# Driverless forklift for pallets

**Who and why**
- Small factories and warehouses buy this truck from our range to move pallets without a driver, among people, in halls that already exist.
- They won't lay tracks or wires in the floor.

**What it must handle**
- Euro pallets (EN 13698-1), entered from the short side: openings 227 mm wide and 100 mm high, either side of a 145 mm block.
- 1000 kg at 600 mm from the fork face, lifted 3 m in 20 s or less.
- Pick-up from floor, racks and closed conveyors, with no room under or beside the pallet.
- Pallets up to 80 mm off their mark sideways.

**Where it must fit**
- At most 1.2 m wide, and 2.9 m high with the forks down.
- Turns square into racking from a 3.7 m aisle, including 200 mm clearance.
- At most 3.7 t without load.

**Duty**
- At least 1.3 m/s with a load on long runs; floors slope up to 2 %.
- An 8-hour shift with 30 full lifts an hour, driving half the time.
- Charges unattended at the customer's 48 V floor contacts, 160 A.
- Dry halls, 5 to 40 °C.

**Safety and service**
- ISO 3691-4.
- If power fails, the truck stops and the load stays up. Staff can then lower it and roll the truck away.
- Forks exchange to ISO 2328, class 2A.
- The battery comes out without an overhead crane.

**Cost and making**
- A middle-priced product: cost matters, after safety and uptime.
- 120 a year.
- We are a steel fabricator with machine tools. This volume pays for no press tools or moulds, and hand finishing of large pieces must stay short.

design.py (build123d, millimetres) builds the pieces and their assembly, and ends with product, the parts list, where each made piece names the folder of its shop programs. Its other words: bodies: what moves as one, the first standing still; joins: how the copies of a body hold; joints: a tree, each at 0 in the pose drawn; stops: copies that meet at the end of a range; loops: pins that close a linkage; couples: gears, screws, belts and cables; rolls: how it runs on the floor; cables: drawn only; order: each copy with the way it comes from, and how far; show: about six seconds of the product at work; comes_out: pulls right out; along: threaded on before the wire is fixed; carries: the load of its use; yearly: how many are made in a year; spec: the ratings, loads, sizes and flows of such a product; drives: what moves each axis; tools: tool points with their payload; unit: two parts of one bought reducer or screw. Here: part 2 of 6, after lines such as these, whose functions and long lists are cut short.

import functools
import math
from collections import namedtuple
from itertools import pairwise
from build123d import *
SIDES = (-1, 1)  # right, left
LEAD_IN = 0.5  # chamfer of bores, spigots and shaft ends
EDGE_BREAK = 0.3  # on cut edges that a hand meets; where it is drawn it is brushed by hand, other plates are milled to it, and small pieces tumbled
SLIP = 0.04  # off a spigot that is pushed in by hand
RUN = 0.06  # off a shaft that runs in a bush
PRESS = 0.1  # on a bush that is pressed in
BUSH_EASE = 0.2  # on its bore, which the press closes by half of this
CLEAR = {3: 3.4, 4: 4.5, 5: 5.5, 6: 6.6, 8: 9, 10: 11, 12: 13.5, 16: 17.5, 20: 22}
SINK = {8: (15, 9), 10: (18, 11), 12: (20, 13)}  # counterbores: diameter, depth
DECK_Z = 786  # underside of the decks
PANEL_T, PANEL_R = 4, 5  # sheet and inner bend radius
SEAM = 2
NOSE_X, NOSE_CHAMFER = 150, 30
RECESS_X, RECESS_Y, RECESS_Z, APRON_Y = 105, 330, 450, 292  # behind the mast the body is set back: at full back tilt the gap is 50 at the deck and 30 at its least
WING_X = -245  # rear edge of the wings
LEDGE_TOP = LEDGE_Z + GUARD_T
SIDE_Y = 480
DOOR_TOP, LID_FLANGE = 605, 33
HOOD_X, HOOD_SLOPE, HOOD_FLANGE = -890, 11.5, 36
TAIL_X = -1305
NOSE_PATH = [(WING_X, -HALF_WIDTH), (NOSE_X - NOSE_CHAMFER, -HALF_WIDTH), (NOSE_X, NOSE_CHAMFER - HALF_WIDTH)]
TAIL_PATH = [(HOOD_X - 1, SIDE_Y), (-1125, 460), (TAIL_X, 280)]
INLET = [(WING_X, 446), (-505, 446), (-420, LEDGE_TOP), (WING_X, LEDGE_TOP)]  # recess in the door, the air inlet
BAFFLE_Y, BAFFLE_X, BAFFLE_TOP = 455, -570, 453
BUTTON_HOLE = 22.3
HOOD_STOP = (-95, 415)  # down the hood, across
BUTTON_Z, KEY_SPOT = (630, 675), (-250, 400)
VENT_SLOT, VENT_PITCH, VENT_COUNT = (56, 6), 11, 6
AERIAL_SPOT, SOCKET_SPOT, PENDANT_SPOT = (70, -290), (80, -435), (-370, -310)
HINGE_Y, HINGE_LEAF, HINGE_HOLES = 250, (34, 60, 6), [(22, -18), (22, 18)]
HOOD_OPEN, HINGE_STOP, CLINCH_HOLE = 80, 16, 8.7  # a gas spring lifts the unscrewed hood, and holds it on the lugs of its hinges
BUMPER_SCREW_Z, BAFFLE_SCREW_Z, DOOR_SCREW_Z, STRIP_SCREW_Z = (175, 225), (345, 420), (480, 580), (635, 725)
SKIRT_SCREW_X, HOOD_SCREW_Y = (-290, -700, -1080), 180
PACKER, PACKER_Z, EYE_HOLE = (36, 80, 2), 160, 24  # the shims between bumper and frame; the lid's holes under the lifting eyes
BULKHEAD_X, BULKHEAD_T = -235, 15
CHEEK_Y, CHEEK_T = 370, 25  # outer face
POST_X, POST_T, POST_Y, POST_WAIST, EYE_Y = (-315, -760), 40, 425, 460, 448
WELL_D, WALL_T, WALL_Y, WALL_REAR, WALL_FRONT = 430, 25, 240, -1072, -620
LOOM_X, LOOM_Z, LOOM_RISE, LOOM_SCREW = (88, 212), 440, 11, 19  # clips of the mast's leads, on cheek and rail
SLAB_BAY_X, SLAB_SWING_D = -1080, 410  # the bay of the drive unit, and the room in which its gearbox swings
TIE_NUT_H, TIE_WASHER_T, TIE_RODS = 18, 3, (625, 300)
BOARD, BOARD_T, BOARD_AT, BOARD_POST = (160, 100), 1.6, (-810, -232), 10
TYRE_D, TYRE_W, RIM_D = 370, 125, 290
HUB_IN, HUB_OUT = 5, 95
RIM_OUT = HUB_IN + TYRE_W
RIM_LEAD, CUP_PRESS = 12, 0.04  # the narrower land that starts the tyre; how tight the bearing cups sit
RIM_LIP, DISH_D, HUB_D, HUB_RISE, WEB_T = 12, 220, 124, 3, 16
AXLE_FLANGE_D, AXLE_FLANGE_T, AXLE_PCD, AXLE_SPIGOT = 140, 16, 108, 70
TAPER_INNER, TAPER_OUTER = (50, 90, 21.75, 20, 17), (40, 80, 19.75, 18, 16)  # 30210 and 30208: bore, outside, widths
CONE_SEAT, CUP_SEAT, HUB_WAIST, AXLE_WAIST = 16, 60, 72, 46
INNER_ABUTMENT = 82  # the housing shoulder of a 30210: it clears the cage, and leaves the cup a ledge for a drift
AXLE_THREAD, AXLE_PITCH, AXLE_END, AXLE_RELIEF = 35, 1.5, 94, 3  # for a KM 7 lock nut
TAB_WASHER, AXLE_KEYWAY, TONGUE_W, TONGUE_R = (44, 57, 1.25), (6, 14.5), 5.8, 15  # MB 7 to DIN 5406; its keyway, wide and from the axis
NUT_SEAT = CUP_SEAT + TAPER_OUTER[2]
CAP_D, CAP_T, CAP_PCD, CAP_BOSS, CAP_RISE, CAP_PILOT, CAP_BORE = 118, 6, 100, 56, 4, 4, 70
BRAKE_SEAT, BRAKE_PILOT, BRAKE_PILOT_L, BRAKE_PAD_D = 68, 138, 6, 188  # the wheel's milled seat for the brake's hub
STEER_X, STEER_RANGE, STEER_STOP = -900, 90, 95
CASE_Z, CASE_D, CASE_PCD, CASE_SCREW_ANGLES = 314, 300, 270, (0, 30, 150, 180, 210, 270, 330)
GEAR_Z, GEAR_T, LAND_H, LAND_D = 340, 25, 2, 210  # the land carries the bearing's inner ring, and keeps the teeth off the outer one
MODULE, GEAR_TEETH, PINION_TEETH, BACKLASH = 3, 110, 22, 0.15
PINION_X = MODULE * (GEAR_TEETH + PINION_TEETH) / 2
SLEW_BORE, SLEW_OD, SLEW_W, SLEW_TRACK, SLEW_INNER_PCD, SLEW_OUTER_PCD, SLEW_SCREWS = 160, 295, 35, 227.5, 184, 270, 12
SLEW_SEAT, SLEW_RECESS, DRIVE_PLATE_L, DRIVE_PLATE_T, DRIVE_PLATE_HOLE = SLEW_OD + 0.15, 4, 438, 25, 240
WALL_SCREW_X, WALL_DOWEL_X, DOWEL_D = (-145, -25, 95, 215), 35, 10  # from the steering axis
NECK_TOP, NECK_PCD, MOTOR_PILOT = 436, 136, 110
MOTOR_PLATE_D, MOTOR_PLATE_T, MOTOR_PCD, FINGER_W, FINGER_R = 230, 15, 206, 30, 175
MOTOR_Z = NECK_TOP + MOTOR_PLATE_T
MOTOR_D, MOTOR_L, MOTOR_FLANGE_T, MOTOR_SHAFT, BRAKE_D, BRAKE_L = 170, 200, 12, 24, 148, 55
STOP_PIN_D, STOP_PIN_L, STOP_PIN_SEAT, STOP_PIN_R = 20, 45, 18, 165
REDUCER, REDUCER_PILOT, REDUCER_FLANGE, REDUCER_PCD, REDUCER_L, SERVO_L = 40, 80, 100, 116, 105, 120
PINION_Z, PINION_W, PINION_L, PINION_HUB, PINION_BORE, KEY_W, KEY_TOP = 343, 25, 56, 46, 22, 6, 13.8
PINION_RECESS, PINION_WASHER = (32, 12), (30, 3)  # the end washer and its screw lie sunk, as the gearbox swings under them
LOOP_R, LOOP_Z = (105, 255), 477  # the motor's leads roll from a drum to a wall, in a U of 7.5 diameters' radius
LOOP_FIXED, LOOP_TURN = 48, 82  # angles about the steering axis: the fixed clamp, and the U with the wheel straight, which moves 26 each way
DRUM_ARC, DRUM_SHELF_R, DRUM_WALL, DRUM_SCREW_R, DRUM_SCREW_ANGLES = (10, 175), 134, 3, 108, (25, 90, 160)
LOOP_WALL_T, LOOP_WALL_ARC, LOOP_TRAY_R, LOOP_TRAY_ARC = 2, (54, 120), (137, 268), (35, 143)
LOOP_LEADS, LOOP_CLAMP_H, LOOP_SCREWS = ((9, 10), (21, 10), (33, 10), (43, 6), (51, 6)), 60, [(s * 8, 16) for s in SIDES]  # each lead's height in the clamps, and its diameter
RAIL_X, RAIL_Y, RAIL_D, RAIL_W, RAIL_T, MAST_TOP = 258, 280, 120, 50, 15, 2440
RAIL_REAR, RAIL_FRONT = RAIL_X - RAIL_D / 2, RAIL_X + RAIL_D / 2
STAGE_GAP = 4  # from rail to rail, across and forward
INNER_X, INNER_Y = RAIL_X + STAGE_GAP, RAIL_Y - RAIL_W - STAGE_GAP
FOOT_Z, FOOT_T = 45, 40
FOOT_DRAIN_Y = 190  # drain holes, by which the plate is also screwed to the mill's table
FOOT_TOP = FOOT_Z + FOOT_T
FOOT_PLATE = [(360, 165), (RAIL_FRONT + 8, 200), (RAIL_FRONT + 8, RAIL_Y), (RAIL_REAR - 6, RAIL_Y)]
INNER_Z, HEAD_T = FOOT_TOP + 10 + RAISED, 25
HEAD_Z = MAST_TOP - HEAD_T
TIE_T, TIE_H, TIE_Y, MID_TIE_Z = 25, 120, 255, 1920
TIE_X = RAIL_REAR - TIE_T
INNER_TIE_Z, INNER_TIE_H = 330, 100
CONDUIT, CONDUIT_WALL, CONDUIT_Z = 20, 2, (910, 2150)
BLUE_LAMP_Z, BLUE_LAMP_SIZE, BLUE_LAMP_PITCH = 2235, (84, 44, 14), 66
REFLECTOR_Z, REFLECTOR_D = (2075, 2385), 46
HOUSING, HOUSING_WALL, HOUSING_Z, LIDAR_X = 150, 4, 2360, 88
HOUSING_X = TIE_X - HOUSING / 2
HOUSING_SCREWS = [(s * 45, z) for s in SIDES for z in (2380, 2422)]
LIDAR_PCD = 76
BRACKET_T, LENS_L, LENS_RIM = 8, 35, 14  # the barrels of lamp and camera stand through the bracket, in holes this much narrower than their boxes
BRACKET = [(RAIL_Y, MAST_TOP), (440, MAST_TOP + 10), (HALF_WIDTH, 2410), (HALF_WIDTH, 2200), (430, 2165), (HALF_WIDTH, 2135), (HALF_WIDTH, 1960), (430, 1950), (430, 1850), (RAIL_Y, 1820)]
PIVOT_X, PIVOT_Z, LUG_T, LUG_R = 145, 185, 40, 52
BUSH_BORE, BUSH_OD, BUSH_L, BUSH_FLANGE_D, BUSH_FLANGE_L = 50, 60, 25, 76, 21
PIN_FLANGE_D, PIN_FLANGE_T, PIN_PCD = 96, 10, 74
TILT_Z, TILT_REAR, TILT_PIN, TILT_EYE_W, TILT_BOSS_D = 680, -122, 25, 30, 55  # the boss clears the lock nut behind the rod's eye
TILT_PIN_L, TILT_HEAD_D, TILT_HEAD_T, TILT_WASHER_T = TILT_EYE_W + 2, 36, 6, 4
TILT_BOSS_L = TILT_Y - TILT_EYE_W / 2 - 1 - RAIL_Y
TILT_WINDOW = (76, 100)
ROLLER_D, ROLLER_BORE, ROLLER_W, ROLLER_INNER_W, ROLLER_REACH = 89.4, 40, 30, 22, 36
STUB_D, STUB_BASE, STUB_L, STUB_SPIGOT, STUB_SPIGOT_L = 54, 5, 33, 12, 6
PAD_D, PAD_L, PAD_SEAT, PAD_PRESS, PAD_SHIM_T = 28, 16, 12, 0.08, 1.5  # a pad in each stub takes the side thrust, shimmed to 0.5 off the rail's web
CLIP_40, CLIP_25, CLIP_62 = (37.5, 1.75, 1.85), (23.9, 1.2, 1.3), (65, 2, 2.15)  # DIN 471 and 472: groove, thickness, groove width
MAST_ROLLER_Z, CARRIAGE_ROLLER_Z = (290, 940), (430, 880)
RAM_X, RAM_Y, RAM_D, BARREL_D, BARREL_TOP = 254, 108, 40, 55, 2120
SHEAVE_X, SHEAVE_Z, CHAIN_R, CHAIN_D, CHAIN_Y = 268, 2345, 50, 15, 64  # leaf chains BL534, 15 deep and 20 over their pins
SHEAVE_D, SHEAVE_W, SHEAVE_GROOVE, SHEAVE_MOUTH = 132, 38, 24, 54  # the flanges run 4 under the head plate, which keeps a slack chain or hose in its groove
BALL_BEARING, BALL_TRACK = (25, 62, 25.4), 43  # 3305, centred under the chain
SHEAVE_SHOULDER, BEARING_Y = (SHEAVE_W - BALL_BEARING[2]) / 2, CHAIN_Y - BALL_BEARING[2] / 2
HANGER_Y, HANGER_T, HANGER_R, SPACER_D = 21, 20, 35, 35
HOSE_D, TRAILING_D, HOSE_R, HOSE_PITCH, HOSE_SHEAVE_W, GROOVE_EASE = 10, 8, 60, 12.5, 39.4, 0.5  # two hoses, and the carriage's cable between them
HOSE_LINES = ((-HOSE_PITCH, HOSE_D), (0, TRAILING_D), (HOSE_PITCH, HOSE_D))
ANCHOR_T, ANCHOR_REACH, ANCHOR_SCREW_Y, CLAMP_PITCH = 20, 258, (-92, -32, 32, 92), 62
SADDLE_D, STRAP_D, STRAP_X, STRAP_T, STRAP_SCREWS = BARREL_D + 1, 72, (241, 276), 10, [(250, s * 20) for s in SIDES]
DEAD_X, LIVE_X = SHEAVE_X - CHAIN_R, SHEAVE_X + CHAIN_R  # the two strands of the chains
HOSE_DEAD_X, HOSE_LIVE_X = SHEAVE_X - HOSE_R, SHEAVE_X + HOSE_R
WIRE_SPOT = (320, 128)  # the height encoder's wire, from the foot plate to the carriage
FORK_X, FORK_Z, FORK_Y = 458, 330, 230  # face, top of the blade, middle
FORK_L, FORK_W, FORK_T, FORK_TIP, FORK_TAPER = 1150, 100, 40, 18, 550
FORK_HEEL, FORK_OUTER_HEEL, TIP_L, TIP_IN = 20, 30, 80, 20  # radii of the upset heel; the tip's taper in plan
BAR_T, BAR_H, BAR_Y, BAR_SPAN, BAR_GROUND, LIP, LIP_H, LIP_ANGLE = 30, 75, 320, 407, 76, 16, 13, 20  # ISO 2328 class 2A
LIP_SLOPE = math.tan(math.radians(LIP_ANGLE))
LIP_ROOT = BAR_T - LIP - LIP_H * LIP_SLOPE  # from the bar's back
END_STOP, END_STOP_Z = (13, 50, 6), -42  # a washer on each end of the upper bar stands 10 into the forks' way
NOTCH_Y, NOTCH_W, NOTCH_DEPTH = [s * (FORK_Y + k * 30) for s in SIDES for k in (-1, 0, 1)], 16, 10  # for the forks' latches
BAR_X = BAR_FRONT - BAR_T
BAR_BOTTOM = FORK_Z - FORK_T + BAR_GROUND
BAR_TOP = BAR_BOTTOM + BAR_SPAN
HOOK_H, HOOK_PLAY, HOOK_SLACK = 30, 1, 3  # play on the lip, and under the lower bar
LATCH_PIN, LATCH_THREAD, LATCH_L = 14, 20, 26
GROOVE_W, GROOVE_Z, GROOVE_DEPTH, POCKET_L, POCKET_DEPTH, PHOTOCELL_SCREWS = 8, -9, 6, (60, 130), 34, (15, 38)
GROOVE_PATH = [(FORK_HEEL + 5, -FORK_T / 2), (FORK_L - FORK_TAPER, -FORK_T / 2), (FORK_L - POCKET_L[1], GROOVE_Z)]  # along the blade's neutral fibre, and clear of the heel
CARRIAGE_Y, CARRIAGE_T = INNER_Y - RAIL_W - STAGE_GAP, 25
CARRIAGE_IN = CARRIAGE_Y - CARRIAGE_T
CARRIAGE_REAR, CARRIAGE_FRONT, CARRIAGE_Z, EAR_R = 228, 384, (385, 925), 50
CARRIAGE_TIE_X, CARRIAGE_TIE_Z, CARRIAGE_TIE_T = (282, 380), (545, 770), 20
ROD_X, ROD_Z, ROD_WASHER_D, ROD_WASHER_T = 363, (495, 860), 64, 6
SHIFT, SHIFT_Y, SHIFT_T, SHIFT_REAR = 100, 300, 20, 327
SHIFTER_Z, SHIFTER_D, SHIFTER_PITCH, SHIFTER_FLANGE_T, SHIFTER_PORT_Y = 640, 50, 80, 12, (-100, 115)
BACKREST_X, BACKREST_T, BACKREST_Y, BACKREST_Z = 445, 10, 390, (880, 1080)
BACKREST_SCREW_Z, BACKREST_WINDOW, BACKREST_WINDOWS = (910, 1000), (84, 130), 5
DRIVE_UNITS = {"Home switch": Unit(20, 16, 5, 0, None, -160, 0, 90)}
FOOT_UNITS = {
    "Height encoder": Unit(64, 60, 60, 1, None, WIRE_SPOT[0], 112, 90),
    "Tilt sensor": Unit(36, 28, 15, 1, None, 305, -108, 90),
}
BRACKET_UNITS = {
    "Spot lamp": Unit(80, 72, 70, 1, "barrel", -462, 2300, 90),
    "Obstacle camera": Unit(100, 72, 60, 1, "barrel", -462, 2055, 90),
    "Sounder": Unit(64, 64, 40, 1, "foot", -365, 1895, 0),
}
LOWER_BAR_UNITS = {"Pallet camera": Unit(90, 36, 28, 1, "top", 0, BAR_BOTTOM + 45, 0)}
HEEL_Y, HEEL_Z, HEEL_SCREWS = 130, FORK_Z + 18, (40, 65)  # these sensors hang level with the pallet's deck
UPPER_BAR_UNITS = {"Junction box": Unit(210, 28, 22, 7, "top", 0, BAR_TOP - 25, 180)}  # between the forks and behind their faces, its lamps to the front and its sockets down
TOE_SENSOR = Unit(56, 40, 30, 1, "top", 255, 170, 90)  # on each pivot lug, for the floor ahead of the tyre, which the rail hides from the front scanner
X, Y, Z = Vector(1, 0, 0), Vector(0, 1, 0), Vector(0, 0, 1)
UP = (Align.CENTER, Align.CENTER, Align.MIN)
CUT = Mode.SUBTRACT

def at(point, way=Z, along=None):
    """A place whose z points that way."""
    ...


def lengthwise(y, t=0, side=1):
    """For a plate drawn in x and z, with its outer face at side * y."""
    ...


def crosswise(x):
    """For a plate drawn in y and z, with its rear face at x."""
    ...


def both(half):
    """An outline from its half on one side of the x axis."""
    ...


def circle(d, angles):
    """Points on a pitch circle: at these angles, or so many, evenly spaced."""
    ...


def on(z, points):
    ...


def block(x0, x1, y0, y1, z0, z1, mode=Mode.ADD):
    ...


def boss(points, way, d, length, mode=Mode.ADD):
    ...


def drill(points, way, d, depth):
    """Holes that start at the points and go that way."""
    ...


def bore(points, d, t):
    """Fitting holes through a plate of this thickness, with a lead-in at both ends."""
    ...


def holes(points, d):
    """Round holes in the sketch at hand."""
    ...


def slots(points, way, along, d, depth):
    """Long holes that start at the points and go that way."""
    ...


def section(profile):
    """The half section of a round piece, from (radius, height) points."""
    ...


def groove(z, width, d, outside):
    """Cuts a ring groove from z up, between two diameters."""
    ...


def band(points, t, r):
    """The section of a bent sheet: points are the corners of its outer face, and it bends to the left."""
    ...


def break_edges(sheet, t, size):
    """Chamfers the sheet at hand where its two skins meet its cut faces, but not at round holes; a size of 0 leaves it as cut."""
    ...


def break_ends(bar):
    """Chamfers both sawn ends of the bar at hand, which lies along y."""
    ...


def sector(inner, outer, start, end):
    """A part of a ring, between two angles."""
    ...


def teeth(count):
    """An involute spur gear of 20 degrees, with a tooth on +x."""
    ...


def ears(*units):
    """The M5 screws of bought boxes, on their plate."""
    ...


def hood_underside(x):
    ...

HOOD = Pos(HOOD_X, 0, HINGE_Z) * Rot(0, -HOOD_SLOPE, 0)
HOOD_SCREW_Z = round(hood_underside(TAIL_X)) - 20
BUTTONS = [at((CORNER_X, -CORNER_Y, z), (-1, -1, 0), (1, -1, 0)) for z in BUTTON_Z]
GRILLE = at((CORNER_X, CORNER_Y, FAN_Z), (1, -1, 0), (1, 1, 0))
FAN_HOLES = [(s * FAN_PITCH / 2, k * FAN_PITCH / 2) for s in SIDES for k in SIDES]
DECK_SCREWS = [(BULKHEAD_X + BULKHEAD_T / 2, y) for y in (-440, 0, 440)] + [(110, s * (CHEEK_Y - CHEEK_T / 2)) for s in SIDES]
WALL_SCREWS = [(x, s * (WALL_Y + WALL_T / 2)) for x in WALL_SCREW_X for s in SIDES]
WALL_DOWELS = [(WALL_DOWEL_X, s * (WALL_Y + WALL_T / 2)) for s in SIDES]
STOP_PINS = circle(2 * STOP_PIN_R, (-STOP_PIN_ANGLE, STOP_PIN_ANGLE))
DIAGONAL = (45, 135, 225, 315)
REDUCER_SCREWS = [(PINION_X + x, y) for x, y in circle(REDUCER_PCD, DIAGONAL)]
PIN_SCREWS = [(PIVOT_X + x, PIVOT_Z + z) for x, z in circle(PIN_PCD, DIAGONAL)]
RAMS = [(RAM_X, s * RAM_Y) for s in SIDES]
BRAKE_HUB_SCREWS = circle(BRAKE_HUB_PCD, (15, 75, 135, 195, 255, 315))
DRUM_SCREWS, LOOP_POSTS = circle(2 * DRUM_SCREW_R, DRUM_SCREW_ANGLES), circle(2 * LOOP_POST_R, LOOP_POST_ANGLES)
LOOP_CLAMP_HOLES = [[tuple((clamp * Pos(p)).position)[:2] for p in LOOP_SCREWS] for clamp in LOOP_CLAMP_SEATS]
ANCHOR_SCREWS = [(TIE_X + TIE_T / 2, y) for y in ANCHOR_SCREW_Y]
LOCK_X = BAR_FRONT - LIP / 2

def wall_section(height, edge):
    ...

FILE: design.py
def make_tail(edge=EDGE_BREAK):
    """The rear wall with its cut corners; its top edge follows the hood."""
    corners = [Vector(p) for p in both(TAIL_PATH)]
    tops = [round(hood_underside(x) - gap - LEDGE_TOP) for (x, y), gap in zip(TAIL_PATH, (1, 2, 5))]
    tops += tops[::-1]
    ways = [(b - a).normalized() for a, b in pairwise(corners)]
    turns = [0, *[a.get_angle(b) for a, b in pairwise(ways)], 0]
    setback = [(PANEL_R + PANEL_T) * math.tan(math.radians(turn / 2)) for turn in turns]
    with BuildPart() as tail:
        for k, way in enumerate(ways):
            start, end, left = corners[k] + way * setback[k], corners[k + 1] - way * setback[k + 1], Z.cross(way)
            cuts = [Plane(p, x_dir=left, z_dir=way) * wall_section(top, edge) for p, top in zip((start, end), tops[k:])]
            fall = Z * (tops[k + 1] - tops[k])
            tall, run, fall = (cuts[0], end - start, fall) if fall.Z <= 0 else (cuts[1], start - end, -fall)
            with BuildPart():  # a flat, from its taller end: level below, sloping above
                extrude(tall, run.length, dir=run)
                extrude(tall, (run + fall).length, dir=run + fall, mode=Mode.INTERSECT)
            if turns[k + 1]:
                revolve(cuts[1], Axis(end + left * (PANEL_R + PANEL_T), Z), turns[k + 1])
        with BuildSketch(Pos(0, 0, -LEDGE_TOP) * GRILLE):  # for the fan
            with GridLocations(0, VENT_PITCH, 1, VENT_COUNT):
                SlotOverall(*VENT_SLOT)
            with Locations(*FAN_HOLES):
                Circle(4 / 2)
        extrude(amount=PANEL_T, mode=CUT)
        if edge:
            vents = [rim for face in tail.faces() for wire in face.inner_wires() for rim in wire.edges() if not rim.is_closed]
            ends = tail.edges().filter_by(Axis.Z).filter_by(lambda e: e.length > tops[1])
            chamfer([*vents, *ends], edge)
        drill([(TAIL_X, s * HOOD_SCREW_Y, HOOD_SCREW_Z - LEDGE_TOP) for s in SIDES], X, CLINCH_HOLE, PANEL_T)
        drill([(TAIL_X, KEY_SPOT[0], KEY_SPOT[1] - LEDGE_TOP)], X, BUTTON_HOLE, PANEL_T)
        drill([button.position - Z * LEDGE_TOP for button in BUTTONS], (1, 1, 0), BUTTON_HOLE, PANEL_T)
    return tail.part


def side_panel(low, high):
    with BuildSketch() as panel:
        Polygon((HOOD_X + SEAM, low), (WING_X - SEAM, low), (WING_X - SEAM, high), (HOOD_X + SEAM, high), align=None)
    return panel.sketch


def make_door(edge=EDGE_BREAK):
    with BuildPart() as door:
        with BuildSketch():
            add(side_panel(LEDGE_TOP + SEAM, DOOR_TOP))
            Polygon(*INLET, align=None, mode=CUT)
        extrude(amount=PANEL_T)
        break_edges(door, PANEL_T, edge)
        slots([(x, z, 0) for x in POST_X for z in DOOR_SCREW_Z], Z, X, CLEAR[6], PANEL_T)
    return door.part


def make_side_strip(edge=EDGE_BREAK):
    with BuildPart() as strip:
        with BuildSketch():
            add(side_panel(DOOR_TOP + SEAM, DECK_Z + PANEL_T - LID_FLANGE - SEAM))
        extrude(amount=PANEL_T)
        break_edges(strip, PANEL_T, edge)
        slots([(x, z, 0) for x in POST_X for z in STRIP_SCREW_Z], Z, X, CLEAR[6], PANEL_T)
    return strip.part


def make_air_baffle(edge=EDGE_BREAK):
    low, front = LEDGE_TOP + SEAM, BULKHEAD_X - SEAM
    with BuildPart() as baffle:
        with BuildSketch():
            Polygon((BAFFLE_X, low), (front, low), (front, BAFFLE_TOP), (BAFFLE_X, BAFFLE_TOP), align=None)
            holes([(POST_X[0], z) for z in BAFFLE_SCREW_Z], CLEAR[6])
        extrude(amount=PANEL_T)
        break_edges(baffle, PANEL_T, edge)
    return baffle.part


def make_front_deck(edge=EDGE_BREAK):
    """Its apron is folded down into the recess behind the mast, and passes between the tilt cylinders."""
    top, root, wide = DECK_Z + PANEL_T, RECESS_X - PANEL_R - PANEL_T, RECESS_Y - PANEL_T
    with BuildPart() as deck:
        with BuildSketch(Plane.XY.offset(DECK_Z)) as flat:
            Polygon(*both(NOSE_PATH), align=None)
            fillet(flat.vertices().filter_by_position(Axis.X, 0, NOSE_X), PANEL_R + PANEL_T)
            with Locations((root - PANEL_T, 0)):
                Rectangle(NOSE_X, 2 * RECESS_Y, align=(Align.MIN, Align.CENTER), mode=CUT)
            holes(DECK_SCREWS, CLEAR[6])
            holes([AERIAL_SPOT, SOCKET_SPOT], BUTTON_HOLE)
        extrude(amount=PANEL_T)
        extrude(lengthwise(wide) * band([(RECESS_X, RECESS_Z), (RECESS_X, top), (root - PANEL_T, top)], PANEL_T, PANEL_R), 2 * wide, dir=-Y)
        for s in SIDES:
            block(root, NOSE_X, *sorted((s * APRON_Y, s * RECESS_Y)), RECESS_Z, TILT_Z + TILT_WINDOW[1] / 2, CUT)
        break_edges(deck, PANEL_T, edge)
    return deck.part


def make_lid(edge=EDGE_BREAK):
    """Over the battery; its top is z = 0. It is left bare on both faces where the lifting eyes clamp it."""
    path = [(SIDE_Y, -LID_FLANGE), (SIDE_Y, 0), (-SIDE_Y, 0), (-SIDE_Y, -LID_FLANGE)]
    with BuildPart() as lid:
        extrude(crosswise(HOOD_X + SEAM) * band(path, PANEL_T, PANEL_R), WING_X - HOOD_X - 2 * SEAM, dir=X)
        break_edges(lid, PANEL_T, edge)
        drill([(x, s * EYE_Y, 0) for x in POST_X for s in SIDES], -Z, EYE_HOLE, PANEL_T)
        drill([(STEER_X + PINION_X, 0, 0)], -Z, BUTTON_HOLE, PANEL_T)  # for the steering crank
        drill([(HOOD_X + x, s * HINGE_Y + y, 0) for x, y in HINGE_HOLES for s in SIDES], -Z, 4, PANEL_T)
    return lid.part


def make_hood(edge=EDGE_BREAK):
    """Over the drive and the controls; the origin is on the hinges' axis."""
    sin, cos, top = math.sin(math.radians(HOOD_SLOPE)), math.cos(math.radians(HOOD_SLOPE)), -HINGE_LEAF[2]
    down = lambda x: (x - HOOD_X + top * sin) / cos
    rear = down(TAIL_X - PANEL_T)
    path = [(-SEAM, top), (rear, top), (rear - HOOD_FLANGE * sin, top - HOOD_FLANGE * cos)]
    (_, front_y), (corner_x, corner_y), (_, rear_y) = TAIL_PATH
    with BuildPart() as hood:
        extrude(lengthwise(SIDE_Y) * band(path, PANEL_T, PANEL_R), 2 * SIDE_Y, dir=-Y)
        with BuildSketch():
            Polygon(*both([(-SEAM, front_y), (down(corner_x), corner_y), (rear + 12, rear_y + 8), (rear - HOOD_FLANGE, rear_y + 8)]), align=None)
        extrude(amount=-2 * HOOD_FLANGE, mode=Mode.INTERSECT)
        break_edges(hood, PANEL_T, edge)
        drill([(-x, s * HINGE_Y + y, top) for x, y in HINGE_HOLES for s in SIDES], -Z, 4, PANEL_T)
        drill([(HOOD_STOP[0], s * HOOD_STOP[1], top) for s in SIDES], -Z, BUTTON_HOLE, PANEL_T)
        drill([(HOOD.inverse() * Pos(TAIL_X - PANEL_T, s * HOOD_SCREW_Y, HOOD_SCREW_Z)).position for s in SIDES], (cos, 0, -sin), CLEAR[6], PANEL_T)
    return hood.part


# ---------------------------------------------------------------- front wheels
INNER_SEAT, OUTER_SEAT = TAPER_INNER[0] / 2 - 0.005, TAPER_OUTER[0] / 2 - 0.005  # g6, for a turning hub
LAND_R, THREAD_R = (AXLE_SPIGOT - SLIP) / 2, AXLE_THREAD / 2
CUP_SHOULDER = CONE_SEAT + TAPER_INNER[2]
AXLE_BACK, RELIEF_D = -CHEEK_T - AXLE_FLANGE_T, AXLE_THREAD - 2.3  # DIN 76
AXLE_PROFILE = [(THREAD_R - 1.5, AXLE_END), (THREAD_R, AXLE_END - 1.5), (THREAD_R, NUT_SEAT - 1), (OUTER_SEAT - LEAD_IN, NUT_SEAT - 1), (OUTER_SEAT, NUT_SEAT - 1 - LEAD_IN),
                (OUTER_SEAT, CUP_SEAT - 2), (AXLE_WAIST / 2, CUP_SEAT - 8), (AXLE_WAIST / 2, CUP_SHOULDER + 4), (INNER_SEAT, CUP_SHOULDER), (INNER_SEAT, CONE_SEAT),
                (LAND_R - LEAD_IN, CONE_SEAT), (LAND_R, CONE_SEAT - 1.5), (LAND_R, -CHEEK_T), (AXLE_FLANGE_D / 2, -CHEEK_T), (AXLE_FLANGE_D / 2, AXLE_BACK)]
INNER_CUP, OUTER_CUP = (TAPER_INNER[1] - CUP_PRESS) / 2, (TAPER_OUTER[1] - CUP_PRESS) / 2
HUB_BORE = [(INNER_CUP + 1, HUB_IN), (INNER_CUP, HUB_IN + 1), (INNER_CUP, CUP_SHOULDER), (INNER_ABUTMENT / 2, CUP_SHOULDER),
            (HUB_WAIST / 2, CUP_SEAT), (OUTER_CUP, CUP_SEAT), (OUTER_CUP, HUB_OUT - 1), (OUTER_CUP + 1, HUB_OUT)]
RIM = [(RIM_D / 2 - 1, RIM_OUT), (RIM_D / 2 - 0.5, RIM_OUT - 0.5), (RIM_D / 2 - 0.5, RIM_OUT - RIM_LEAD), (RIM_D / 2, RIM_OUT - RIM_LEAD - 2), (RIM_D / 2, HUB_IN + 1), (RIM_D / 2 - 1, HUB_IN)]
WEB_OUT, WEB_IN = HUB_OUT - HUB_RISE, HUB_OUT - HUB_RISE - WEB_T
DISH = [(HUB_D / 2, HUB_OUT), (HUB_D / 2 + 6, WEB_OUT), (DISH_D / 2, WEB_OUT), (RIM_D / 2 - RIM_LIP, RIM_OUT)]
POCKET_WALL = [(RIM_D / 2 - RIM_LIP - 2, HUB_IN), (RIM_D / 2 - RIM_LIP - 7, WEB_IN), (BRAKE_PAD_D / 2 + 6, WEB_IN)]
HUB_WALL = [(BRAKE_PILOT / 2, BRAKE_SEAT - BRAKE_PILOT_L), (HUB_D / 2 + 3, BRAKE_SEAT - 2 * BRAKE_PILOT_L), (HUB_D / 2, HUB_IN)]
WHEEL_POCKET = [*POCKET_WALL, (BRAKE_PAD_D / 2, BRAKE_SEAT), (BRAKE_PILOT / 2, BRAKE_SEAT), *HUB_WALL]
POCKET_FILLET = 10
CAP_PROFILE = [(0, CAP_T + CAP_RISE), (CAP_BOSS / 2 - CAP_RISE, CAP_T + CAP_RISE), (CAP_BOSS / 2, CAP_T), (CAP_D / 2 - 1, CAP_T), (CAP_D / 2, CAP_T - 1), (CAP_D / 2, 0),
               (OUTER_CUP - RUN, 0), (OUTER_CUP - RUN, LEAD_IN - CAP_PILOT), (OUTER_CUP - RUN - LEAD_IN, -CAP_PILOT), (CAP_BORE / 2, -CAP_PILOT), (CAP_BORE / 2, 1), (0, 1)]


def make_stub_axle():
    with BuildPart() as axle:
        revolve(section([(0, AXLE_END), *AXLE_PROFILE, (0, AXLE_BACK)]), Axis.Z)
        groove(NUT_SEAT - 1, AXLE_RELIEF, RELIEF_D, AXLE_THREAD + 1)
        drill(on(AXLE_BACK, circle(AXLE_PCD, 6)), Z, CLEAR[12], AXLE_FLANGE_T)
        with BuildSketch(Plane.YZ.offset(AXLE_KEYWAY[1])):  # for the tongues of both washers
            with Locations((0, AXLE_END)):
                SlotCenterToCenter(2 * (AXLE_END - NUT_SEAT), AXLE_KEYWAY[0], rotation=90)
        extrude(amount=THREAD_R, mode=CUT)
    return axle.part


def make_wheel_centre():
    with BuildPart() as wheel:
        with BuildSketch(Plane.XZ) as half:
            Polygon(*HUB_BORE, *DISH, *RIM, *WHEEL_POCKET, align=None)
            fillet(half.vertices().filter_by_position(Axis.Y, WEB_IN - 1, WEB_OUT + 1), POCKET_FILLET)
        revolve(axis=Axis.Z)
        drill(on(HUB_OUT, circle(CAP_PCD, DIAGONAL)), -Z, 5, 14)
        drill(on(BRAKE_SEAT, BRAKE_HUB_SCREWS), Z, 8, 18)
    return wheel.part


def make_hub_cap():
    with BuildPart() as cap:
        revolve(section(CAP_PROFILE), Axis.Z)
        drill(on(CAP_T, circle(CAP_PCD, DIAGONAL)), -Z, CLEAR[5], CAP_T)
    return cap.part


# ---------------------------------------------------------------- drive and steering
def make_drive_plate():
    with BuildPart() as plate:
        with BuildSketch():
            with Locations((WALL_REAR - STEER_X + DRIVE_PLATE_L / 2, 0)):
                RectangleRounded(DRIVE_PLATE_L, 2 * (WALL_Y + WALL_T), 10)
            holes([(0, 0)], DRIVE_PLATE_HOLE)
            holes(circle(SLEW_OUTER_PCD, SLEW_SCREWS), 10)
            holes(WALL_DOWELS, DOWEL_D)
            holes(REDUCER_SCREWS, 8)
            holes(WALL_SCREWS, CLEAR[12])
        extrude(amount=DRIVE_PLATE_T)
        drill(on(DRIVE_PLATE_T, STOP_PINS), -Z, STOP_PIN_D, STOP_PIN_SEAT)
        bore([(PINION_X, 0)], REDUCER_PILOT, DRIVE_PLATE_T)
        drill([(0, 0, 0)], Z, SLEW_SEAT, SLEW_RECESS)
        Cone(SLEW_SEAT / 2 + LEAD_IN, SLEW_SEAT / 2, LEAD_IN, align=UP, mode=CUT)
        drill(on(DRIVE_PLATE_T, ears(*DRIVE_UNITS.values())), -Z, 5, 12)
        drill(on(DRIVE_PLATE_T, LOOP_POSTS), -Z, 6, 15)
    return plate.part


def make_ring_gear():
    """The teeth are nitrided; the bore and both faces are ground. The gearbox's neck centres both it and the bearing, before it is screwed to the bearing from above."""
    with BuildPart() as gear:
        extrude(teeth(GEAR_TEETH), GEAR_T, dir=Z)
        boss([(0, 0, GEAR_T)], Z, LAND_D, LAND_H)
        bore([(0, 0)], SLEW_BORE, GEAR_T + LAND_H)
        drill(on(0, circle(SLEW_INNER_PCD, SLEW_SCREWS) + circle(CASE_PCD, CASE_SCREW_ANGLES)), Z, 10, GEAR_T + LAND_H)
    return gear.part


DRUM_Z = MOTOR_Z + MOTOR_FLANGE_T
DRUM_FOOT, DRUM_SINK = LOOP_Z - DRUM_Z, (10, 6)
DRUM_R, LOOP_WALL_R = LOOP_R[0] - LOOP_LEADS[0][1] / 2, LOOP_R[1] + LOOP_LEADS[0][1] / 2 + 1


def make_loop_drum():
    """Turns with the motor: the leads stand on its shelf, and its wall keeps them off the hot fins."""
    with BuildPart() as drum:
        extrude(Pos(0, 0, DRUM_FOOT - DRUM_WALL) * sector(DRUM_R - DRUM_WALL, DRUM_SHELF_R, *DRUM_ARC), DRUM_WALL, dir=Z)
        extrude(Pos(0, 0, DRUM_FOOT) * sector(DRUM_R - DRUM_WALL, DRUM_R, *DRUM_ARC), LOOP_CLAMP_H, dir=Z)
        boss(on(0, DRUM_SCREWS), Z, 18, DRUM_FOOT)
        drill(on(0, DRUM_SCREWS), Z, CLEAR[5], DRUM_FOOT)
        drill(on(DRUM_FOOT, DRUM_SCREWS), -Z, *DRUM_SINK)
    return drum.part


def make_loop_tray():
    """The floor on which the U rolls."""
    with BuildPart() as tray:
        with BuildSketch() as flat:
            add(sector(*LOOP_TRAY_R, *LOOP_TRAY_ARC))
            add(sector(LOOP_R[1], LOOP_R[1] + 26, LOOP_FIXED - 6, LOOP_FIXED + 6))  # under the clamp
            with Locations((SLAB_BAY_X - STEER_X + 6, 0)):
                Rectangle(SLAB_SWING_D, 2 * SLAB_SWING_D, align=(Align.MAX, Align.CENTER), mode=CUT)
            fillet(flat.vertices(), 3)
            holes(LOOP_POSTS, CLEAR[6])
            holes(LOOP_CLAMP_HOLES[1], 5)
        extrude(amount=PANEL_T)
    return tray.part


def make_loop_wall():
    with BuildPart() as wall:
        extrude(sector(LOOP_WALL_R, LOOP_WALL_R + LOOP_WALL_T, *LOOP_WALL_ARC), LOOP_CLAMP_H, dir=Z)
    return wall.part


def make_motor_plate():
    """Its finger meets the stop pins and passes the home switch."""
    with BuildPart() as plate:
        with BuildSketch():
            Circle(MOTOR_PLATE_D / 2)
            Rectangle(FINGER_R, FINGER_W, align=(Align.MAX, Align.CENTER))
            holes(circle(NECK_PCD, 6), CLEAR[8])
            holes(circle(MOTOR_PCD, DIAGONAL), 10)
        extrude(amount=MOTOR_PLATE_T)
        bore([(0, 0)], MOTOR_PILOT, MOTOR_PLATE_T)
        drill(on(MOTOR_PLATE_T, circle(NECK_PCD, 6)), -Z, *SINK[8])
    return plate.part


def make_pinion():
    with BuildPart() as pinion:
        extrude(teeth(PINION_TEETH), PINION_W, dir=Z)
        boss([(0, 0, 0)], Z, PINION_HUB, PINION_L)
        bore([(0, 0)], PINION_BORE, PINION_L)
        block(0, KEY_TOP, -KEY_W / 2, KEY_W / 2, 0, PINION_L, CUT)  # DIN 6885
        drill([(0, 0, 0)], Z, *PINION_RECESS)
    return pinion.part


# ---------------------------------------------------------------- mast
def channel():
    """The mast section, with its back on the x axis."""
    with BuildSketch() as shape:
        Rectangle(RAIL_D, RAIL_W, align=(Align.CENTER, Align.MIN))
        with Locations((0, RAIL_T)):
            Rectangle(RAIL_D - 2 * RAIL_T, RAIL_W, align=(Align.CENTER, Align.MIN), mode=CUT)
    return shape.sketch


def make_outer_rail():
    with BuildPart() as rail:
        extrude(channel(), MAST_TOP - FOOT_TOP)
        chamfer(rail.edges().group_by(Axis.Z)[-1], EDGE_BREAK)
        drill([(s * BLUE_LAMP_PITCH / 2, 0, BLUE_LAMP_Z - FOOT_TOP) for s in SIDES] + [(0, 0, z - FOOT_TOP) for z in REFLECTOR_Z], Y, 5, 11)
        drill([(s * (RAIL_X - LOOM_X[1] - LOOM_SCREW), 0, LOOM_Z - FOOT_TOP) for s in SIDES], Y, 5, 11)
        drill([(0, 0, TILT_Z - FOOT_TOP)], Y, 8, RAIL_T)
    return rail.part


def inner_rail(side):
    with BuildPart() as rail:
        extrude(channel(), HEAD_Z - INNER_Z)
        drill([(side * STAGE_GAP, 0, z - INNER_Z) for z in MAST_ROLLER_Z], Y, STUB_SPIGOT, STUB_SPIGOT_L + 2)  # blind, as the carriage's pads run behind them
    return rail.part


def make_inner_rail_right():
    return inner_rail(-1)


def make_inner_rail_left():
    return inner_rail(1)

def make_foot_plate(edge=EDGE_BREAK):
    with BuildPart() as plate:
        with BuildSketch():
            Polygon(*both(FOOT_PLATE), align=None)
            holes(RAMS, CLEAR[12])
            holes([(RAM_X, s * FOOT_DRAIN_Y) for s in SIDES], CLEAR[8])
        extrude(amount=FOOT_T)
        break_edges(plate, FOOT_T, edge)
        drill(on(0, RAMS), Z, *SINK[12])
        drill(on(FOOT_T, ears(*FOOT_UNITS.values())), -Z, 5, 12)
    return plate.part


def make_pivot_lug():
    front = RAIL_FRONT - 20
    with BuildPart() as lug:
        with BuildSketch():
            Polygon((PIVOT_X, PIVOT_Z - LUG_R), (RAIL_REAR + 12, FOOT_TOP + 20), (front, FOOT_TOP + 20), (front, PIVOT_Z + 140), (RAIL_REAR + 30, PIVOT_Z + 140), (PIVOT_X, PIVOT_Z + LUG_R), align=None)
            with Locations((PIVOT_X, PIVOT_Z)):
                Circle(LUG_R)
            holes(PIN_SCREWS, 8)
        extrude(amount=LUG_T)
        bore([(PIVOT_X, PIVOT_Z)], BUSH_BORE, LUG_T)
        for z, way in ((0, Z), (LUG_T, -Z)):  # in both faces, so that one lug serves both sides
            drill(on(z, ears(TOE_SENSOR)), way, 5, 12)
    return lug.part


PIN_R, PIN_L = (BUSH_BORE - RUN) / 2, CHEEK_Y - RAIL_Y
PIN_PROFILE = [(PIN_R - 1, PIN_L), (PIN_R, PIN_L - 2), (PIN_R, 0), (PIN_FLANGE_D / 2, 0), (PIN_FLANGE_D / 2, -PIN_FLANGE_T)]
BUSH_R = (BUSH_OD + PRESS) / 2
BUSH_OUTSIDE = [(BUSH_R - LEAD_IN, BUSH_L), (BUSH_R, BUSH_L - 1.5), (BUSH_R, 0), (BUSH_FLANGE_D / 2, 0), (BUSH_FLANGE_D / 2, -BUSH_FLANGE_L)]
BUSH_IN = (BUSH_BORE + BUSH_EASE) / 2
BUSH_INSIDE = [(BUSH_IN + LEAD_IN, BUSH_L), (BUSH_IN, BUSH_L - LEAD_IN), (BUSH_IN, LEAD_IN - BUSH_FLANGE_L), (BUSH_IN + LEAD_IN, -BUSH_FLANGE_L)]
NIPPLE = at((BUSH_FLANGE_D / 2, 0, -BUSH_FLANGE_L / 2), X)
TILT_PIN_R, TILT_SEAT = (TILT_PIN - SLIP) / 2, TILT_BOSS_L - CHEEK_T
TILT_PIN_PROFILE = [(TILT_PIN_R - LEAD_IN, -CHEEK_T), (TILT_PIN_R, LEAD_IN - CHEEK_T), (TILT_PIN_R, TILT_PIN_L), (TILT_HEAD_D / 2, TILT_PIN_L), (TILT_HEAD_D / 2, TILT_PIN_L + TILT_HEAD_T)]
TILT_BOSS_BORE = [(TILT_PIN / 2 + LEAD_IN, TILT_BOSS_L), (TILT_PIN / 2, TILT_BOSS_L - LEAD_IN), (TILT_PIN / 2, TILT_SEAT), (CLEAR[8] / 2, TILT_SEAT), (CLEAR[8] / 2, 0)]
STUB_CLIP = STUB_BASE + ROLLER_INNER_W
STUB_PROFILE = [(ROLLER_BORE / 2 - LEAD_IN, STUB_L), (ROLLER_BORE / 2, STUB_L - LEAD_IN), (ROLLER_BORE / 2, STUB_BASE), (STUB_D / 2, STUB_BASE), (STUB_D / 2, 0),
                (STUB_SPIGOT / 2 - 0.1, 0), (STUB_SPIGOT / 2 - 0.1, LEAD_IN - STUB_SPIGOT_L), (STUB_SPIGOT / 2 - 0.1 - LEAD_IN, -STUB_SPIGOT_L)]
PAD_FLOOR, PAD_R = STUB_L - PAD_SEAT, (PAD_D + PAD_PRESS) / 2
PAD_PROFILE = [(PAD_R - 1.5, PAD_L), (PAD_R, PAD_L - 1.5), (PAD_R, LEAD_IN), (PAD_R - LEAD_IN, 0)]
PAD_BORE = [(PAD_D / 2 + LEAD_IN, STUB_L), (PAD_D / 2, STUB_L - LEAD_IN), (PAD_D / 2, PAD_FLOOR)]
SHEAVE_CLIP = SHEAVE_SHOULDER + BALL_BEARING[2]
SHEAVE_INSIDE = [(BALL_BEARING[1] / 2 + LEAD_IN, SHEAVE_W), (BALL_BEARING[1] / 2, SHEAVE_W - LEAD_IN), (BALL_BEARING[1] / 2, SHEAVE_SHOULDER), (SHEAVE_MOUTH / 2, SHEAVE_SHOULDER), (SHEAVE_MOUTH / 2, 0)]
SHEAVE_PIN_CLIP = BEARING_Y + BALL_BEARING[2]
SHEAVE_PIN_END, SHEAVE_PIN_D = SHEAVE_PIN_CLIP + 4, BALL_BEARING[0] - 0.02
HOSE_SHEAVE_BORE = 25.2


def make_pivot_pin():
    with BuildPart() as pin:
        revolve(section([(0, PIN_L), *PIN_PROFILE, (0, -PIN_FLANGE_T)]), Axis.Z)
        drill(on(0, circle(PIN_PCD, DIAGONAL)), -Z, CLEAR[8], PIN_FLANGE_T)
    return pin.part


def make_bush():
    with BuildPart() as bush:
        revolve(section(BUSH_OUTSIDE + BUSH_INSIDE[::-1]), Axis.Z)
        drill([NIPPLE.position], -X, 6, BUSH_FLANGE_D / 2)
    return bush.part


def make_tilt_boss():
    with BuildPart() as tilt_boss:
        revolve(section([(TILT_BOSS_D / 2, 0), (TILT_BOSS_D / 2, TILT_BOSS_L), *TILT_BOSS_BORE]), Axis.Z)
    return tilt_boss.part


def make_tilt_pin():
    """Sits a diameter deep in cheek or boss, so that its screw only keeps it in."""
    with BuildPart() as pin:
        revolve(section([(CLEAR[8] / 2, -CHEEK_T), *TILT_PIN_PROFILE, (CLEAR[8] / 2, TILT_PIN_L + TILT_HEAD_T)]), Axis.Z)
    return pin.part


def make_roller_stub():
    with BuildPart() as stub:
        revolve(section([(0, PAD_FLOOR), *PAD_BORE[::-1], *STUB_PROFILE, (0, -STUB_SPIGOT_L)]), Axis.Z)
        groove(STUB_CLIP, CLIP_40[2], CLIP_40[0], STUB_D)
    return stub.part


def make_thrust_pad():
    with BuildPart() as pad:
        revolve(section([(0, PAD_L), *PAD_PROFILE, (0, 0)]), Axis.Z)
    return pad.part


def make_top_tie():
    with BuildPart() as tie:
        block(0, TIE_T, -TIE_Y, TIE_Y, -TIE_H, 0)
        break_ends(tie)
        drill([(0, y, z - MAST_TOP) for y, z in HOUSING_SCREWS], X, CLEAR[8], TIE_T)
        drill([(TIE_T, y, z - MAST_TOP) for y, z in HOUSING_SCREWS], -X, *SINK[8])
    return tie.part


def make_mid_tie():
    with BuildPart() as tie:
        block(0, TIE_T, -TIE_Y, TIE_Y, 0, TIE_H)
        break_ends(tie)
        drill([(TIE_T / 2, y, 0) for y in ANCHOR_SCREW_Y], Z, 12, 32)
    return tie.part


def make_inner_tie():
    with BuildPart() as tie:
        block(0, RAIL_T, RAIL_W - INNER_Y, INNER_Y - RAIL_W, 0, INNER_TIE_H)
    return tie.part


def make_head_plate():
    with BuildPart() as plate:
        with BuildSketch():
            with Locations((INNER_X, 0)):
                Rectangle(RAIL_D, 2 * INNER_Y)
            holes(RAMS, CLEAR[12])
        extrude(amount=HEAD_T)
    return plate.part


def make_hanger():
    with BuildPart() as hanger:
        with BuildSketch():
            Circle(HANGER_R)
            Rectangle(2 * HANGER_R, HEAD_Z - SHEAVE_Z, align=(Align.CENTER, Align.MIN))
        extrude(amount=HANGER_T)
        bore([(0, 0)], BALL_BEARING[0], HANGER_T)
    return hanger.part


def hose_slot(x):
    """Cuts the way for two hoses and a cable, and the holes of their clamp, in the sketch at hand."""
    with Locations((x, 0)):
        SlotOverall(2 * HOSE_PITCH + 2 * HOSE_D, 2 * HOSE_D, rotation=90, mode=CUT)
    holes([(x, s * CLAMP_PITCH / 2) for s in SIDES], 5)


def make_anchor_plate():
    with BuildPart() as plate:
        with BuildSketch():
            Polygon(*both([(ANCHOR_REACH, RAM_Y - 20), (RAM_X - 20, RAM_Y), (TIE_X, RAM_Y)]), align=None)
            holes(RAMS, SADDLE_D)  # saddles behind the barrels
            holes(STRAP_SCREWS, 8)
            holes(ANCHOR_SCREWS, CLEAR[12])
            holes([(DEAD_X, s * CHAIN_Y) for s in SIDES], CLEAR[16])
            hose_slot(HOSE_DEAD_X)
        extrude(amount=ANCHOR_T)
    return plate.part


def make_barrel_strap():
    """Closes the saddles from the front, so that the raised cylinders can't buckle."""
    rear, front = STRAP_X
    with BuildPart() as strap:
        with BuildSketch():
            Polygon(*both([(front, RAM_Y), (rear, RAM_Y)]), align=None)
            with Locations(*RAMS):
                Circle(STRAP_D / 2)
                Circle(SADDLE_D / 2, mode=CUT)
                Rectangle(STRAP_D, SADDLE_D, align=(Align.MAX, Align.CENTER), mode=CUT)
            with Locations((rear, 0)):
                Rectangle(STRAP_D, 2 * RAM_Y + STRAP_D, align=(Align.MAX, Align.CENTER), mode=CUT)
            holes(STRAP_SCREWS, CLEAR[8])
        extrude(amount=STRAP_T)
    return strap.part


def make_conduit():
    with BuildPart() as conduit:
        with BuildSketch():
            RectangleRounded(CONDUIT, CONDUIT, CONDUIT_WALL + 1)
            RectangleRounded(CONDUIT - 2 * CONDUIT_WALL, CONDUIT - 2 * CONDUIT_WALL, 1, mode=CUT)
        extrude(amount=CONDUIT_Z[1] - CONDUIT_Z[0])
    return conduit.part


def make_lamp_bracket():
    with BuildPart() as bracket:
        with BuildSketch():
            Polygon(*[(-y, z) for y, z in BRACKET], align=None)
            for unit in BRACKET_UNITS.values():
                holes([(unit.u, unit.v)], unit.width - LENS_RIM)
            holes(ears(*BRACKET_UNITS.values()), 5)
        extrude(amount=BRACKET_T)
    return bracket.part


def make_scanner_housing():
    with BuildPart() as housing:
        with BuildSketch():
            RectangleRounded(HOUSING, HOUSING, 2 * HOUSING_WALL)
            RectangleRounded(HOUSING - 2 * HOUSING_WALL, HOUSING - 2 * HOUSING_WALL, HOUSING_WALL, mode=CUT)
        extrude(amount=HOUSING)
        drill([(HOUSING / 2, y, z - HOUSING_Z) for y, z in HOUSING_SCREWS], -X, CLEAR[8], HOUSING_WALL)
    return housing.part


def make_housing_cap():
    with BuildPart() as cap:
        with BuildSketch():
            RectangleRounded(HOUSING, HOUSING, 2 * HOUSING_WALL)
            holes([(LIDAR_X - HOUSING_X + x, y) for x, y in circle(LIDAR_PCD, DIAGONAL)], CLEAR[5])
            holes([(LIDAR_X - HOUSING_X, 0)], 24)
        extrude(amount=PANEL_T)
    return cap.part


def make_chain_sheave():
    with BuildPart() as sheave:
        revolve(section([(SHEAVE_D / 2, 0), (SHEAVE_D / 2, SHEAVE_W), *SHEAVE_INSIDE]), Axis.Z)
        groove((SHEAVE_W - SHEAVE_GROOVE) / 2, SHEAVE_GROOVE, 2 * CHAIN_R - CHAIN_D, SHEAVE_D + 2)
        groove(SHEAVE_CLIP, CLIP_62[2], SHEAVE_MOUTH, CLIP_62[0])
    return sheave.part


def make_hose_sheave():
    with BuildPart() as sheave:
        Cylinder(SHEAVE_D / 2, HOSE_SHEAVE_W)
        bore([(0, 0, -HOSE_SHEAVE_W / 2)], HOSE_SHEAVE_BORE, HOSE_SHEAVE_W)
        with BuildSketch(Plane.XZ):  # round-bottomed grooves
            for z, d in HOSE_LINES:
                with Locations((HOSE_R + d / 2, z)):
                    SlotOverall(2 * d, d + GROOVE_EASE)
        revolve(axis=Axis.Z, mode=CUT)
    return sheave.part


def make_sheave_pin():
    with BuildPart() as pin:
        Cylinder(SHEAVE_PIN_D / 2, 2 * SHEAVE_PIN_END)
        chamfer(pin.edges().filter_by(GeomType.CIRCLE), LEAD_IN)
        for z in (SHEAVE_PIN_CLIP, -SHEAVE_PIN_CLIP - CLIP_25[2]):
            groove(z, CLIP_25[2], CLIP_25[0], SPACER_D)
    return pin.part


# ---------------------------------------------------------------- carriage and forks
def make_carriage_plate():
    low, high = CARRIAGE_Z
    with BuildPart() as plate:
        with BuildSketch():
            Polygon((CARRIAGE_REAR, low), (ROD_X - 40, low), (CARRIAGE_FRONT, ROD_Z[0] - 50), (CARRIAGE_FRONT, high), (CARRIAGE_REAR, high), align=None)
            with Locations(*[(ROD_X, z) for z in ROD_Z]):
                Circle(EAR_R)
            holes([(INNER_X, z) for z in CARRIAGE_ROLLER_Z], STUB_SPIGOT)
            with Locations((ROD_X + 20, SHIFTER_Z)):  # the side shift cylinder lies in this notch
                SlotCenterToCenter(40, SHIFTER_D + 2, mode=CUT)
            holes([(ROD_X, SHIFTER_Z + s * SHIFTER_PITCH / 2) for s in SIDES], 8)
        extrude(amount=CARRIAGE_T)
        bore([(ROD_X, z) for z in ROD_Z], BUSH_OD, CARRIAGE_T)
    return plate.part


def make_carriage_tie():
    """The upper one takes the chain anchors and the hose clamp, the lower one the height encoder's wire."""
    rear, front = CARRIAGE_TIE_X
    with BuildPart() as tie:
        with BuildSketch():
            Polygon(*both([(front, CARRIAGE_IN), (rear, CARRIAGE_IN)]), align=None)
            holes(RAMS, STRAP_D + 12)  # passes the barrels and their strap
            holes([(LIVE_X, s * CHAIN_Y) for s in SIDES], CLEAR[16])
            holes([WIRE_SPOT], 5)
            hose_slot(HOSE_LIVE_X)
        extrude(amount=CARRIAGE_TIE_T)
    return tie.part


def make_guide_rod():
    half = SHIFT_Y + SHIFT_T
    with BuildPart() as rod:
        Cylinder((BUSH_BORE - RUN) / 2, 2 * half)
        chamfer(rod.edges().filter_by(GeomType.CIRCLE), 2 * LEAD_IN)
        for s in SIDES:
            drill([(0, 0, s * half)], Z * -s, 16, 36)
    return rod.part


def make_shift_plate():
    """The fork bars lie against its two shoulders, which set their span."""
    ear, top = ROD_X + EAR_R, BACKREST_SCREW_Z[1] + 20
    low, high = BAR_BOTTOM + BAR_H, BAR_TOP - BAR_H
    with BuildPart() as plate:
        with BuildSketch():
            Polygon((SHIFT_REAR, low), (ROD_X, BAR_BOTTOM + 20), (BAR_X, BAR_BOTTOM + 20), (BAR_X, low), (ear, low), (ear, high), (BAR_X, high), (BAR_X, BAR_TOP + HOOK_H + 8),
                    (BACKREST_X, BACKREST_Z[0]), (BACKREST_X, top), (BACKREST_X - 35, top), (SHIFT_REAR, ROD_Z[1] + 45), align=None)
            holes([(ROD_X, SHIFTER_Z)], CLEAR[12])
        extrude(amount=SHIFT_T)
        bore([(ROD_X, z) for z in ROD_Z], BUSH_BORE, SHIFT_T)
        drill([(BACKREST_X, z, SHIFT_T / 2) for z in BACKREST_SCREW_Z], -X, 8, 20)
    return plate.part


def fork_bar(way):
    """The section of a fork bar, with its lip's crest on the x axis and its body that way."""
    with BuildSketch(Plane.XZ) as shape:
        Polygon(*[(x, way * z) for x, z in ((BAR_T, 0), (BAR_T, BAR_H), (0, BAR_H), (0, LIP_H), (LIP_ROOT, LIP_H), (BAR_T - LIP, 0))][::way], align=None)
    return shape.sketch


def make_upper_bar():
    with BuildPart() as bar:
        extrude(fork_bar(-1), BAR_Y, both=True)
        break_ends(bar)
        for y in NOTCH_Y:
            block(0, BAR_T, y - NOTCH_W / 2, y + NOTCH_W / 2, -NOTCH_DEPTH, 0, CUT)
        drill([(BAR_T, y, z - BAR_TOP) for y, z in ears(*UPPER_BAR_UNITS.values())], -X, 5, 12)
        for s in SIDES:
            drill([(BAR_T / 2, s * BAR_Y, END_STOP_Z)], Y * -s, 12, 26)
    return bar.part


def make_lower_bar():
    with BuildPart() as bar:
        extrude(fork_bar(1), BAR_Y, both=True)
        break_ends(bar)
        drill([(BAR_T, y, z - BAR_BOTTOM) for y, z in ears(*LOWER_BAR_UNITS.values())], -X, 5, 12)
        drill([(BAR_T, s * HEEL_Y, HEEL_Z + z - BAR_BOTTOM) for s in SIDES for z in HEEL_SCREWS], -X, 5, 12)
    return bar.part


def make_backrest():
    low, high = BACKREST_Z
    wide, tall = BACKREST_WINDOW
    with BuildPart() as backrest:
        with BuildSketch():
            with Locations((0, (low + high) / 2)):
                RectangleRounded(2 * BACKREST_Y, high - low, 20)
                with GridLocations(wide + 28, 0, BACKREST_WINDOWS, 1):
                    RectangleRounded(wide, tall, 12, mode=CUT)
            holes([(s * (SHIFT_Y + SHIFT_T / 2), z) for s in SIDES for z in BACKREST_SCREW_Z], CLEAR[8])
        extrude(amount=BACKREST_T)
    return backrest.part


# ---------------------------------------------------------------- bought: forks
LATCH_MOUTH = (LOCK_X - FORK_X, 0, BAR_TOP + HOOK_H - FORK_Z)


def photocell_holes(side):
    return [(FORK_L - x, side * (POCKET_DEPTH - FORK_W / 2), GROOVE_Z) for x in PHOTOCELL_SCREWS]


def fork(side):
    """Forged from bar, with welded hooks. The origin is in the heel's inner corner; the cable groove is on the side toward the other fork."""
    top, bottom, hook = BAR_TOP - FORK_Z, BAR_BOTTOM - FORK_Z - HOOK_SLACK, LIP_H - HOOK_PLAY
    back, lip, tail = -FORK_T, -FORK_T - LIP - HOOK_PLAY, -FORK_T - BAR_T + HOOK_PLAY
    jaw, face = lip - hook * LIP_SLOPE, -side * FORK_W / 2
    with BuildPart() as blade:
        with BuildSketch(Plane.XZ) as outline:
            Polygon((0, 0), (FORK_L, 0), (FORK_L, -FORK_TIP), (FORK_L - FORK_TAPER, -FORK_T), (back, -FORK_T),
                    (back, bottom - 20), (tail, bottom - 15), (tail, bottom + hook), (jaw, bottom + hook), (lip, bottom), (back, bottom),
                    (back, top), (lip, top), (jaw, top - hook), (tail, top - hook), (tail, top + HOOK_H), (-15, top + HOOK_H), (0, top + HOOK_H - 15), align=None)
            fillet(outline.vertices().sort_by_distance((0, 0))[0], FORK_HEEL)
            fillet(outline.vertices().sort_by_distance((back, -FORK_T))[0], FORK_OUTER_HEEL)
        extrude(amount=FORK_W / 2, both=True)
        with BuildSketch() as plan:
            Polygon(*both([(FORK_L, FORK_W / 2 - TIP_IN), (FORK_L - TIP_L, FORK_W / 2), (tail, FORK_W / 2)]), align=None)
            fillet(plan.vertices().group_by(Axis.X)[-1], 5)
        extrude(amount=BAR_TOP, both=True, mode=Mode.INTERSECT)
        with BuildSketch(Plane.XZ.offset(-face)):
            Polygon(*[(x, z - GROOVE_W / 2) for x, z in GROOVE_PATH], *[(x, z + GROOVE_W / 2) for x, z in GROOVE_PATH[::-1]], align=None)
        extrude(amount=GROOVE_DEPTH, dir=Y * side, mode=CUT)
        with BuildSketch(Plane.XY.offset(GROOVE_Z)):
            Polygon(*[(FORK_L - x, face + side * y) for x, y in ((0, 0), (0, POCKET_DEPTH), (POCKET_L[0], POCKET_DEPTH), (POCKET_L[1], GROOVE_DEPTH), (POCKET_L[1], 0))], align=None)
        extrude(amount=GROOVE_W / 2, both=True, mode=CUT)
        drill(photocell_holes(side), Y * side, 3, 9)
        drill([LATCH_MOUTH], -Z, LATCH_THREAD, LATCH_L + 2)
        drill([LATCH_MOUTH], -Z, LATCH_PIN + 0.2, HOOK_H)
    return blade.part


def make_fork_right():
    return fork(-1)


def make_fork_left():
    return fork(1)


def make_fork_latch():
    """Knob, sleeve and sprung pin are drawn as one, with the pin down in its notch"""
    with BuildPart() as latch:
        revolve(section([(0, 16), (8, 16), (9, 15), (9, 10), (5, 7), (5, 3), (12, 3), (12, 0), (0, 0)]), Axis.Z)
        boss([(0, 0, 0)], -Z, LATCH_THREAD, LATCH_L)
        boss([(0, 0, 0)], -Z, LATCH_PIN, HOOK_H + NOTCH_DEPTH - 1)
    return latch.part


# ---------------------------------------------------------------- bought: fasteners and bearings
CAP_HEAD = {3: (5.5, 2.5), 4: (7, 3), 5: (8.5, 4), 6: (10, 5), 8: (13, 6), 10: (16, 8), 12: (18, 10), 16: (24, 14)}  # head, key
NUT = {8: (13, 6.8), 16: (24, 14.8), 20: (30, TIE_NUT_H)}


def hexagon(z, flats, height, mode=Mode.ADD):
    with BuildSketch() as six:
        RegularPolygon(flats / 2, 6, major_radius=False)
    extrude(Pos(0, 0, z) * six.sketch, height, mode=mode)


def ring(bore, outside, height):
    with BuildPart() as part:
        Cylinder(outside / 2, height, align=UP)
        Cylinder(bore / 2, height, align=UP, mode=CUT)
    return part.part


@functools.cache
def make_screw(standard, d, length):
    head, key = CAP_HEAD[d]
    with BuildPart() as screw:
        boss([(0, 0, 0)], -Z, d, length)
        if standard == "ISO4762":
            Cylinder(head / 2, d, align=UP)
            hexagon(0.45 * d, key, d, CUT)
        elif standard == "ISO7380":
            r = (1.9 if d < 6 else 1.75) * d / 2
            with BuildSketch(Plane.XZ):
                with BuildLine():
                    Polyline((0.4 * r, 0.55 * d), (0, 0.55 * d), (0, 0), (r, 0), (r, 0.08 * d))
                    ThreePointArc((r, 0.08 * d), (0.75 * r, 0.37 * d), (0.4 * r, 0.55 * d))
                make_face()
            revolve(axis=Axis.Z)
            hexagon(0.22 * d, 0.62 * d, d, CUT)
        else:
            hexagon(-d / 2, d / 2, d, CUT)
    return screw.part


def make_nut(d):
    with BuildPart() as nut:
        hexagon(0, *NUT[d])
        drill([(0, 0, 0)], Z, d, NUT[d][1])
    return nut.part


def make_lock_nut():
    with BuildPart() as nut:
        add(make_nut(8))
        add(ring(8, 12, 9.2))
    return nut.part


def make_clinch_nut():
    with BuildPart() as nut:
        boss([(0, 0, 0)], Z, 11, 4)
        boss([(0, 0, 0)], -Z, CLINCH_HOLE, 0.9)
        drill([(0, 0, 4)], -Z, 6, 5)
    return nut.part


def make_grease_nipple():
    with BuildPart() as nipple:
        revolve(section([(0, -5.5), (3, -5.5), (3, 3), (2.45, 4.4), (2.45, 5.8), (3.25, 6.8), (3.25, 7.9), (1.6, 10.5), (0, 10.5)]), Axis.Z)
        hexagon(0, 7, 3)
    return nipple.part


def make_rod(d, length, way=-Z):
    with BuildPart() as rod:
        boss([(0, 0, 0)], way, d, length)
    return rod.part


def make_circlip(clip, radial):
    """radial: the ring's width, outward from a shaft's groove or inward from a bore's."""
    d, t, _ = clip
    with BuildPart() as circlip:
        add(ring(*sorted((d, d + 2 * radial)), t))
        block(-2.5, 2.5, -d, 0, 0, t, CUT)
    return circlip.part


def make_standoff():
    with BuildPart() as standoff:
        hexagon(0, 5.5, BOARD_POST)
        boss([(0, 0, 0)], -Z, 3, 6)
        drill([(0, 0, BOARD_POST)], -Z, 3, 6)
    return standoff.part
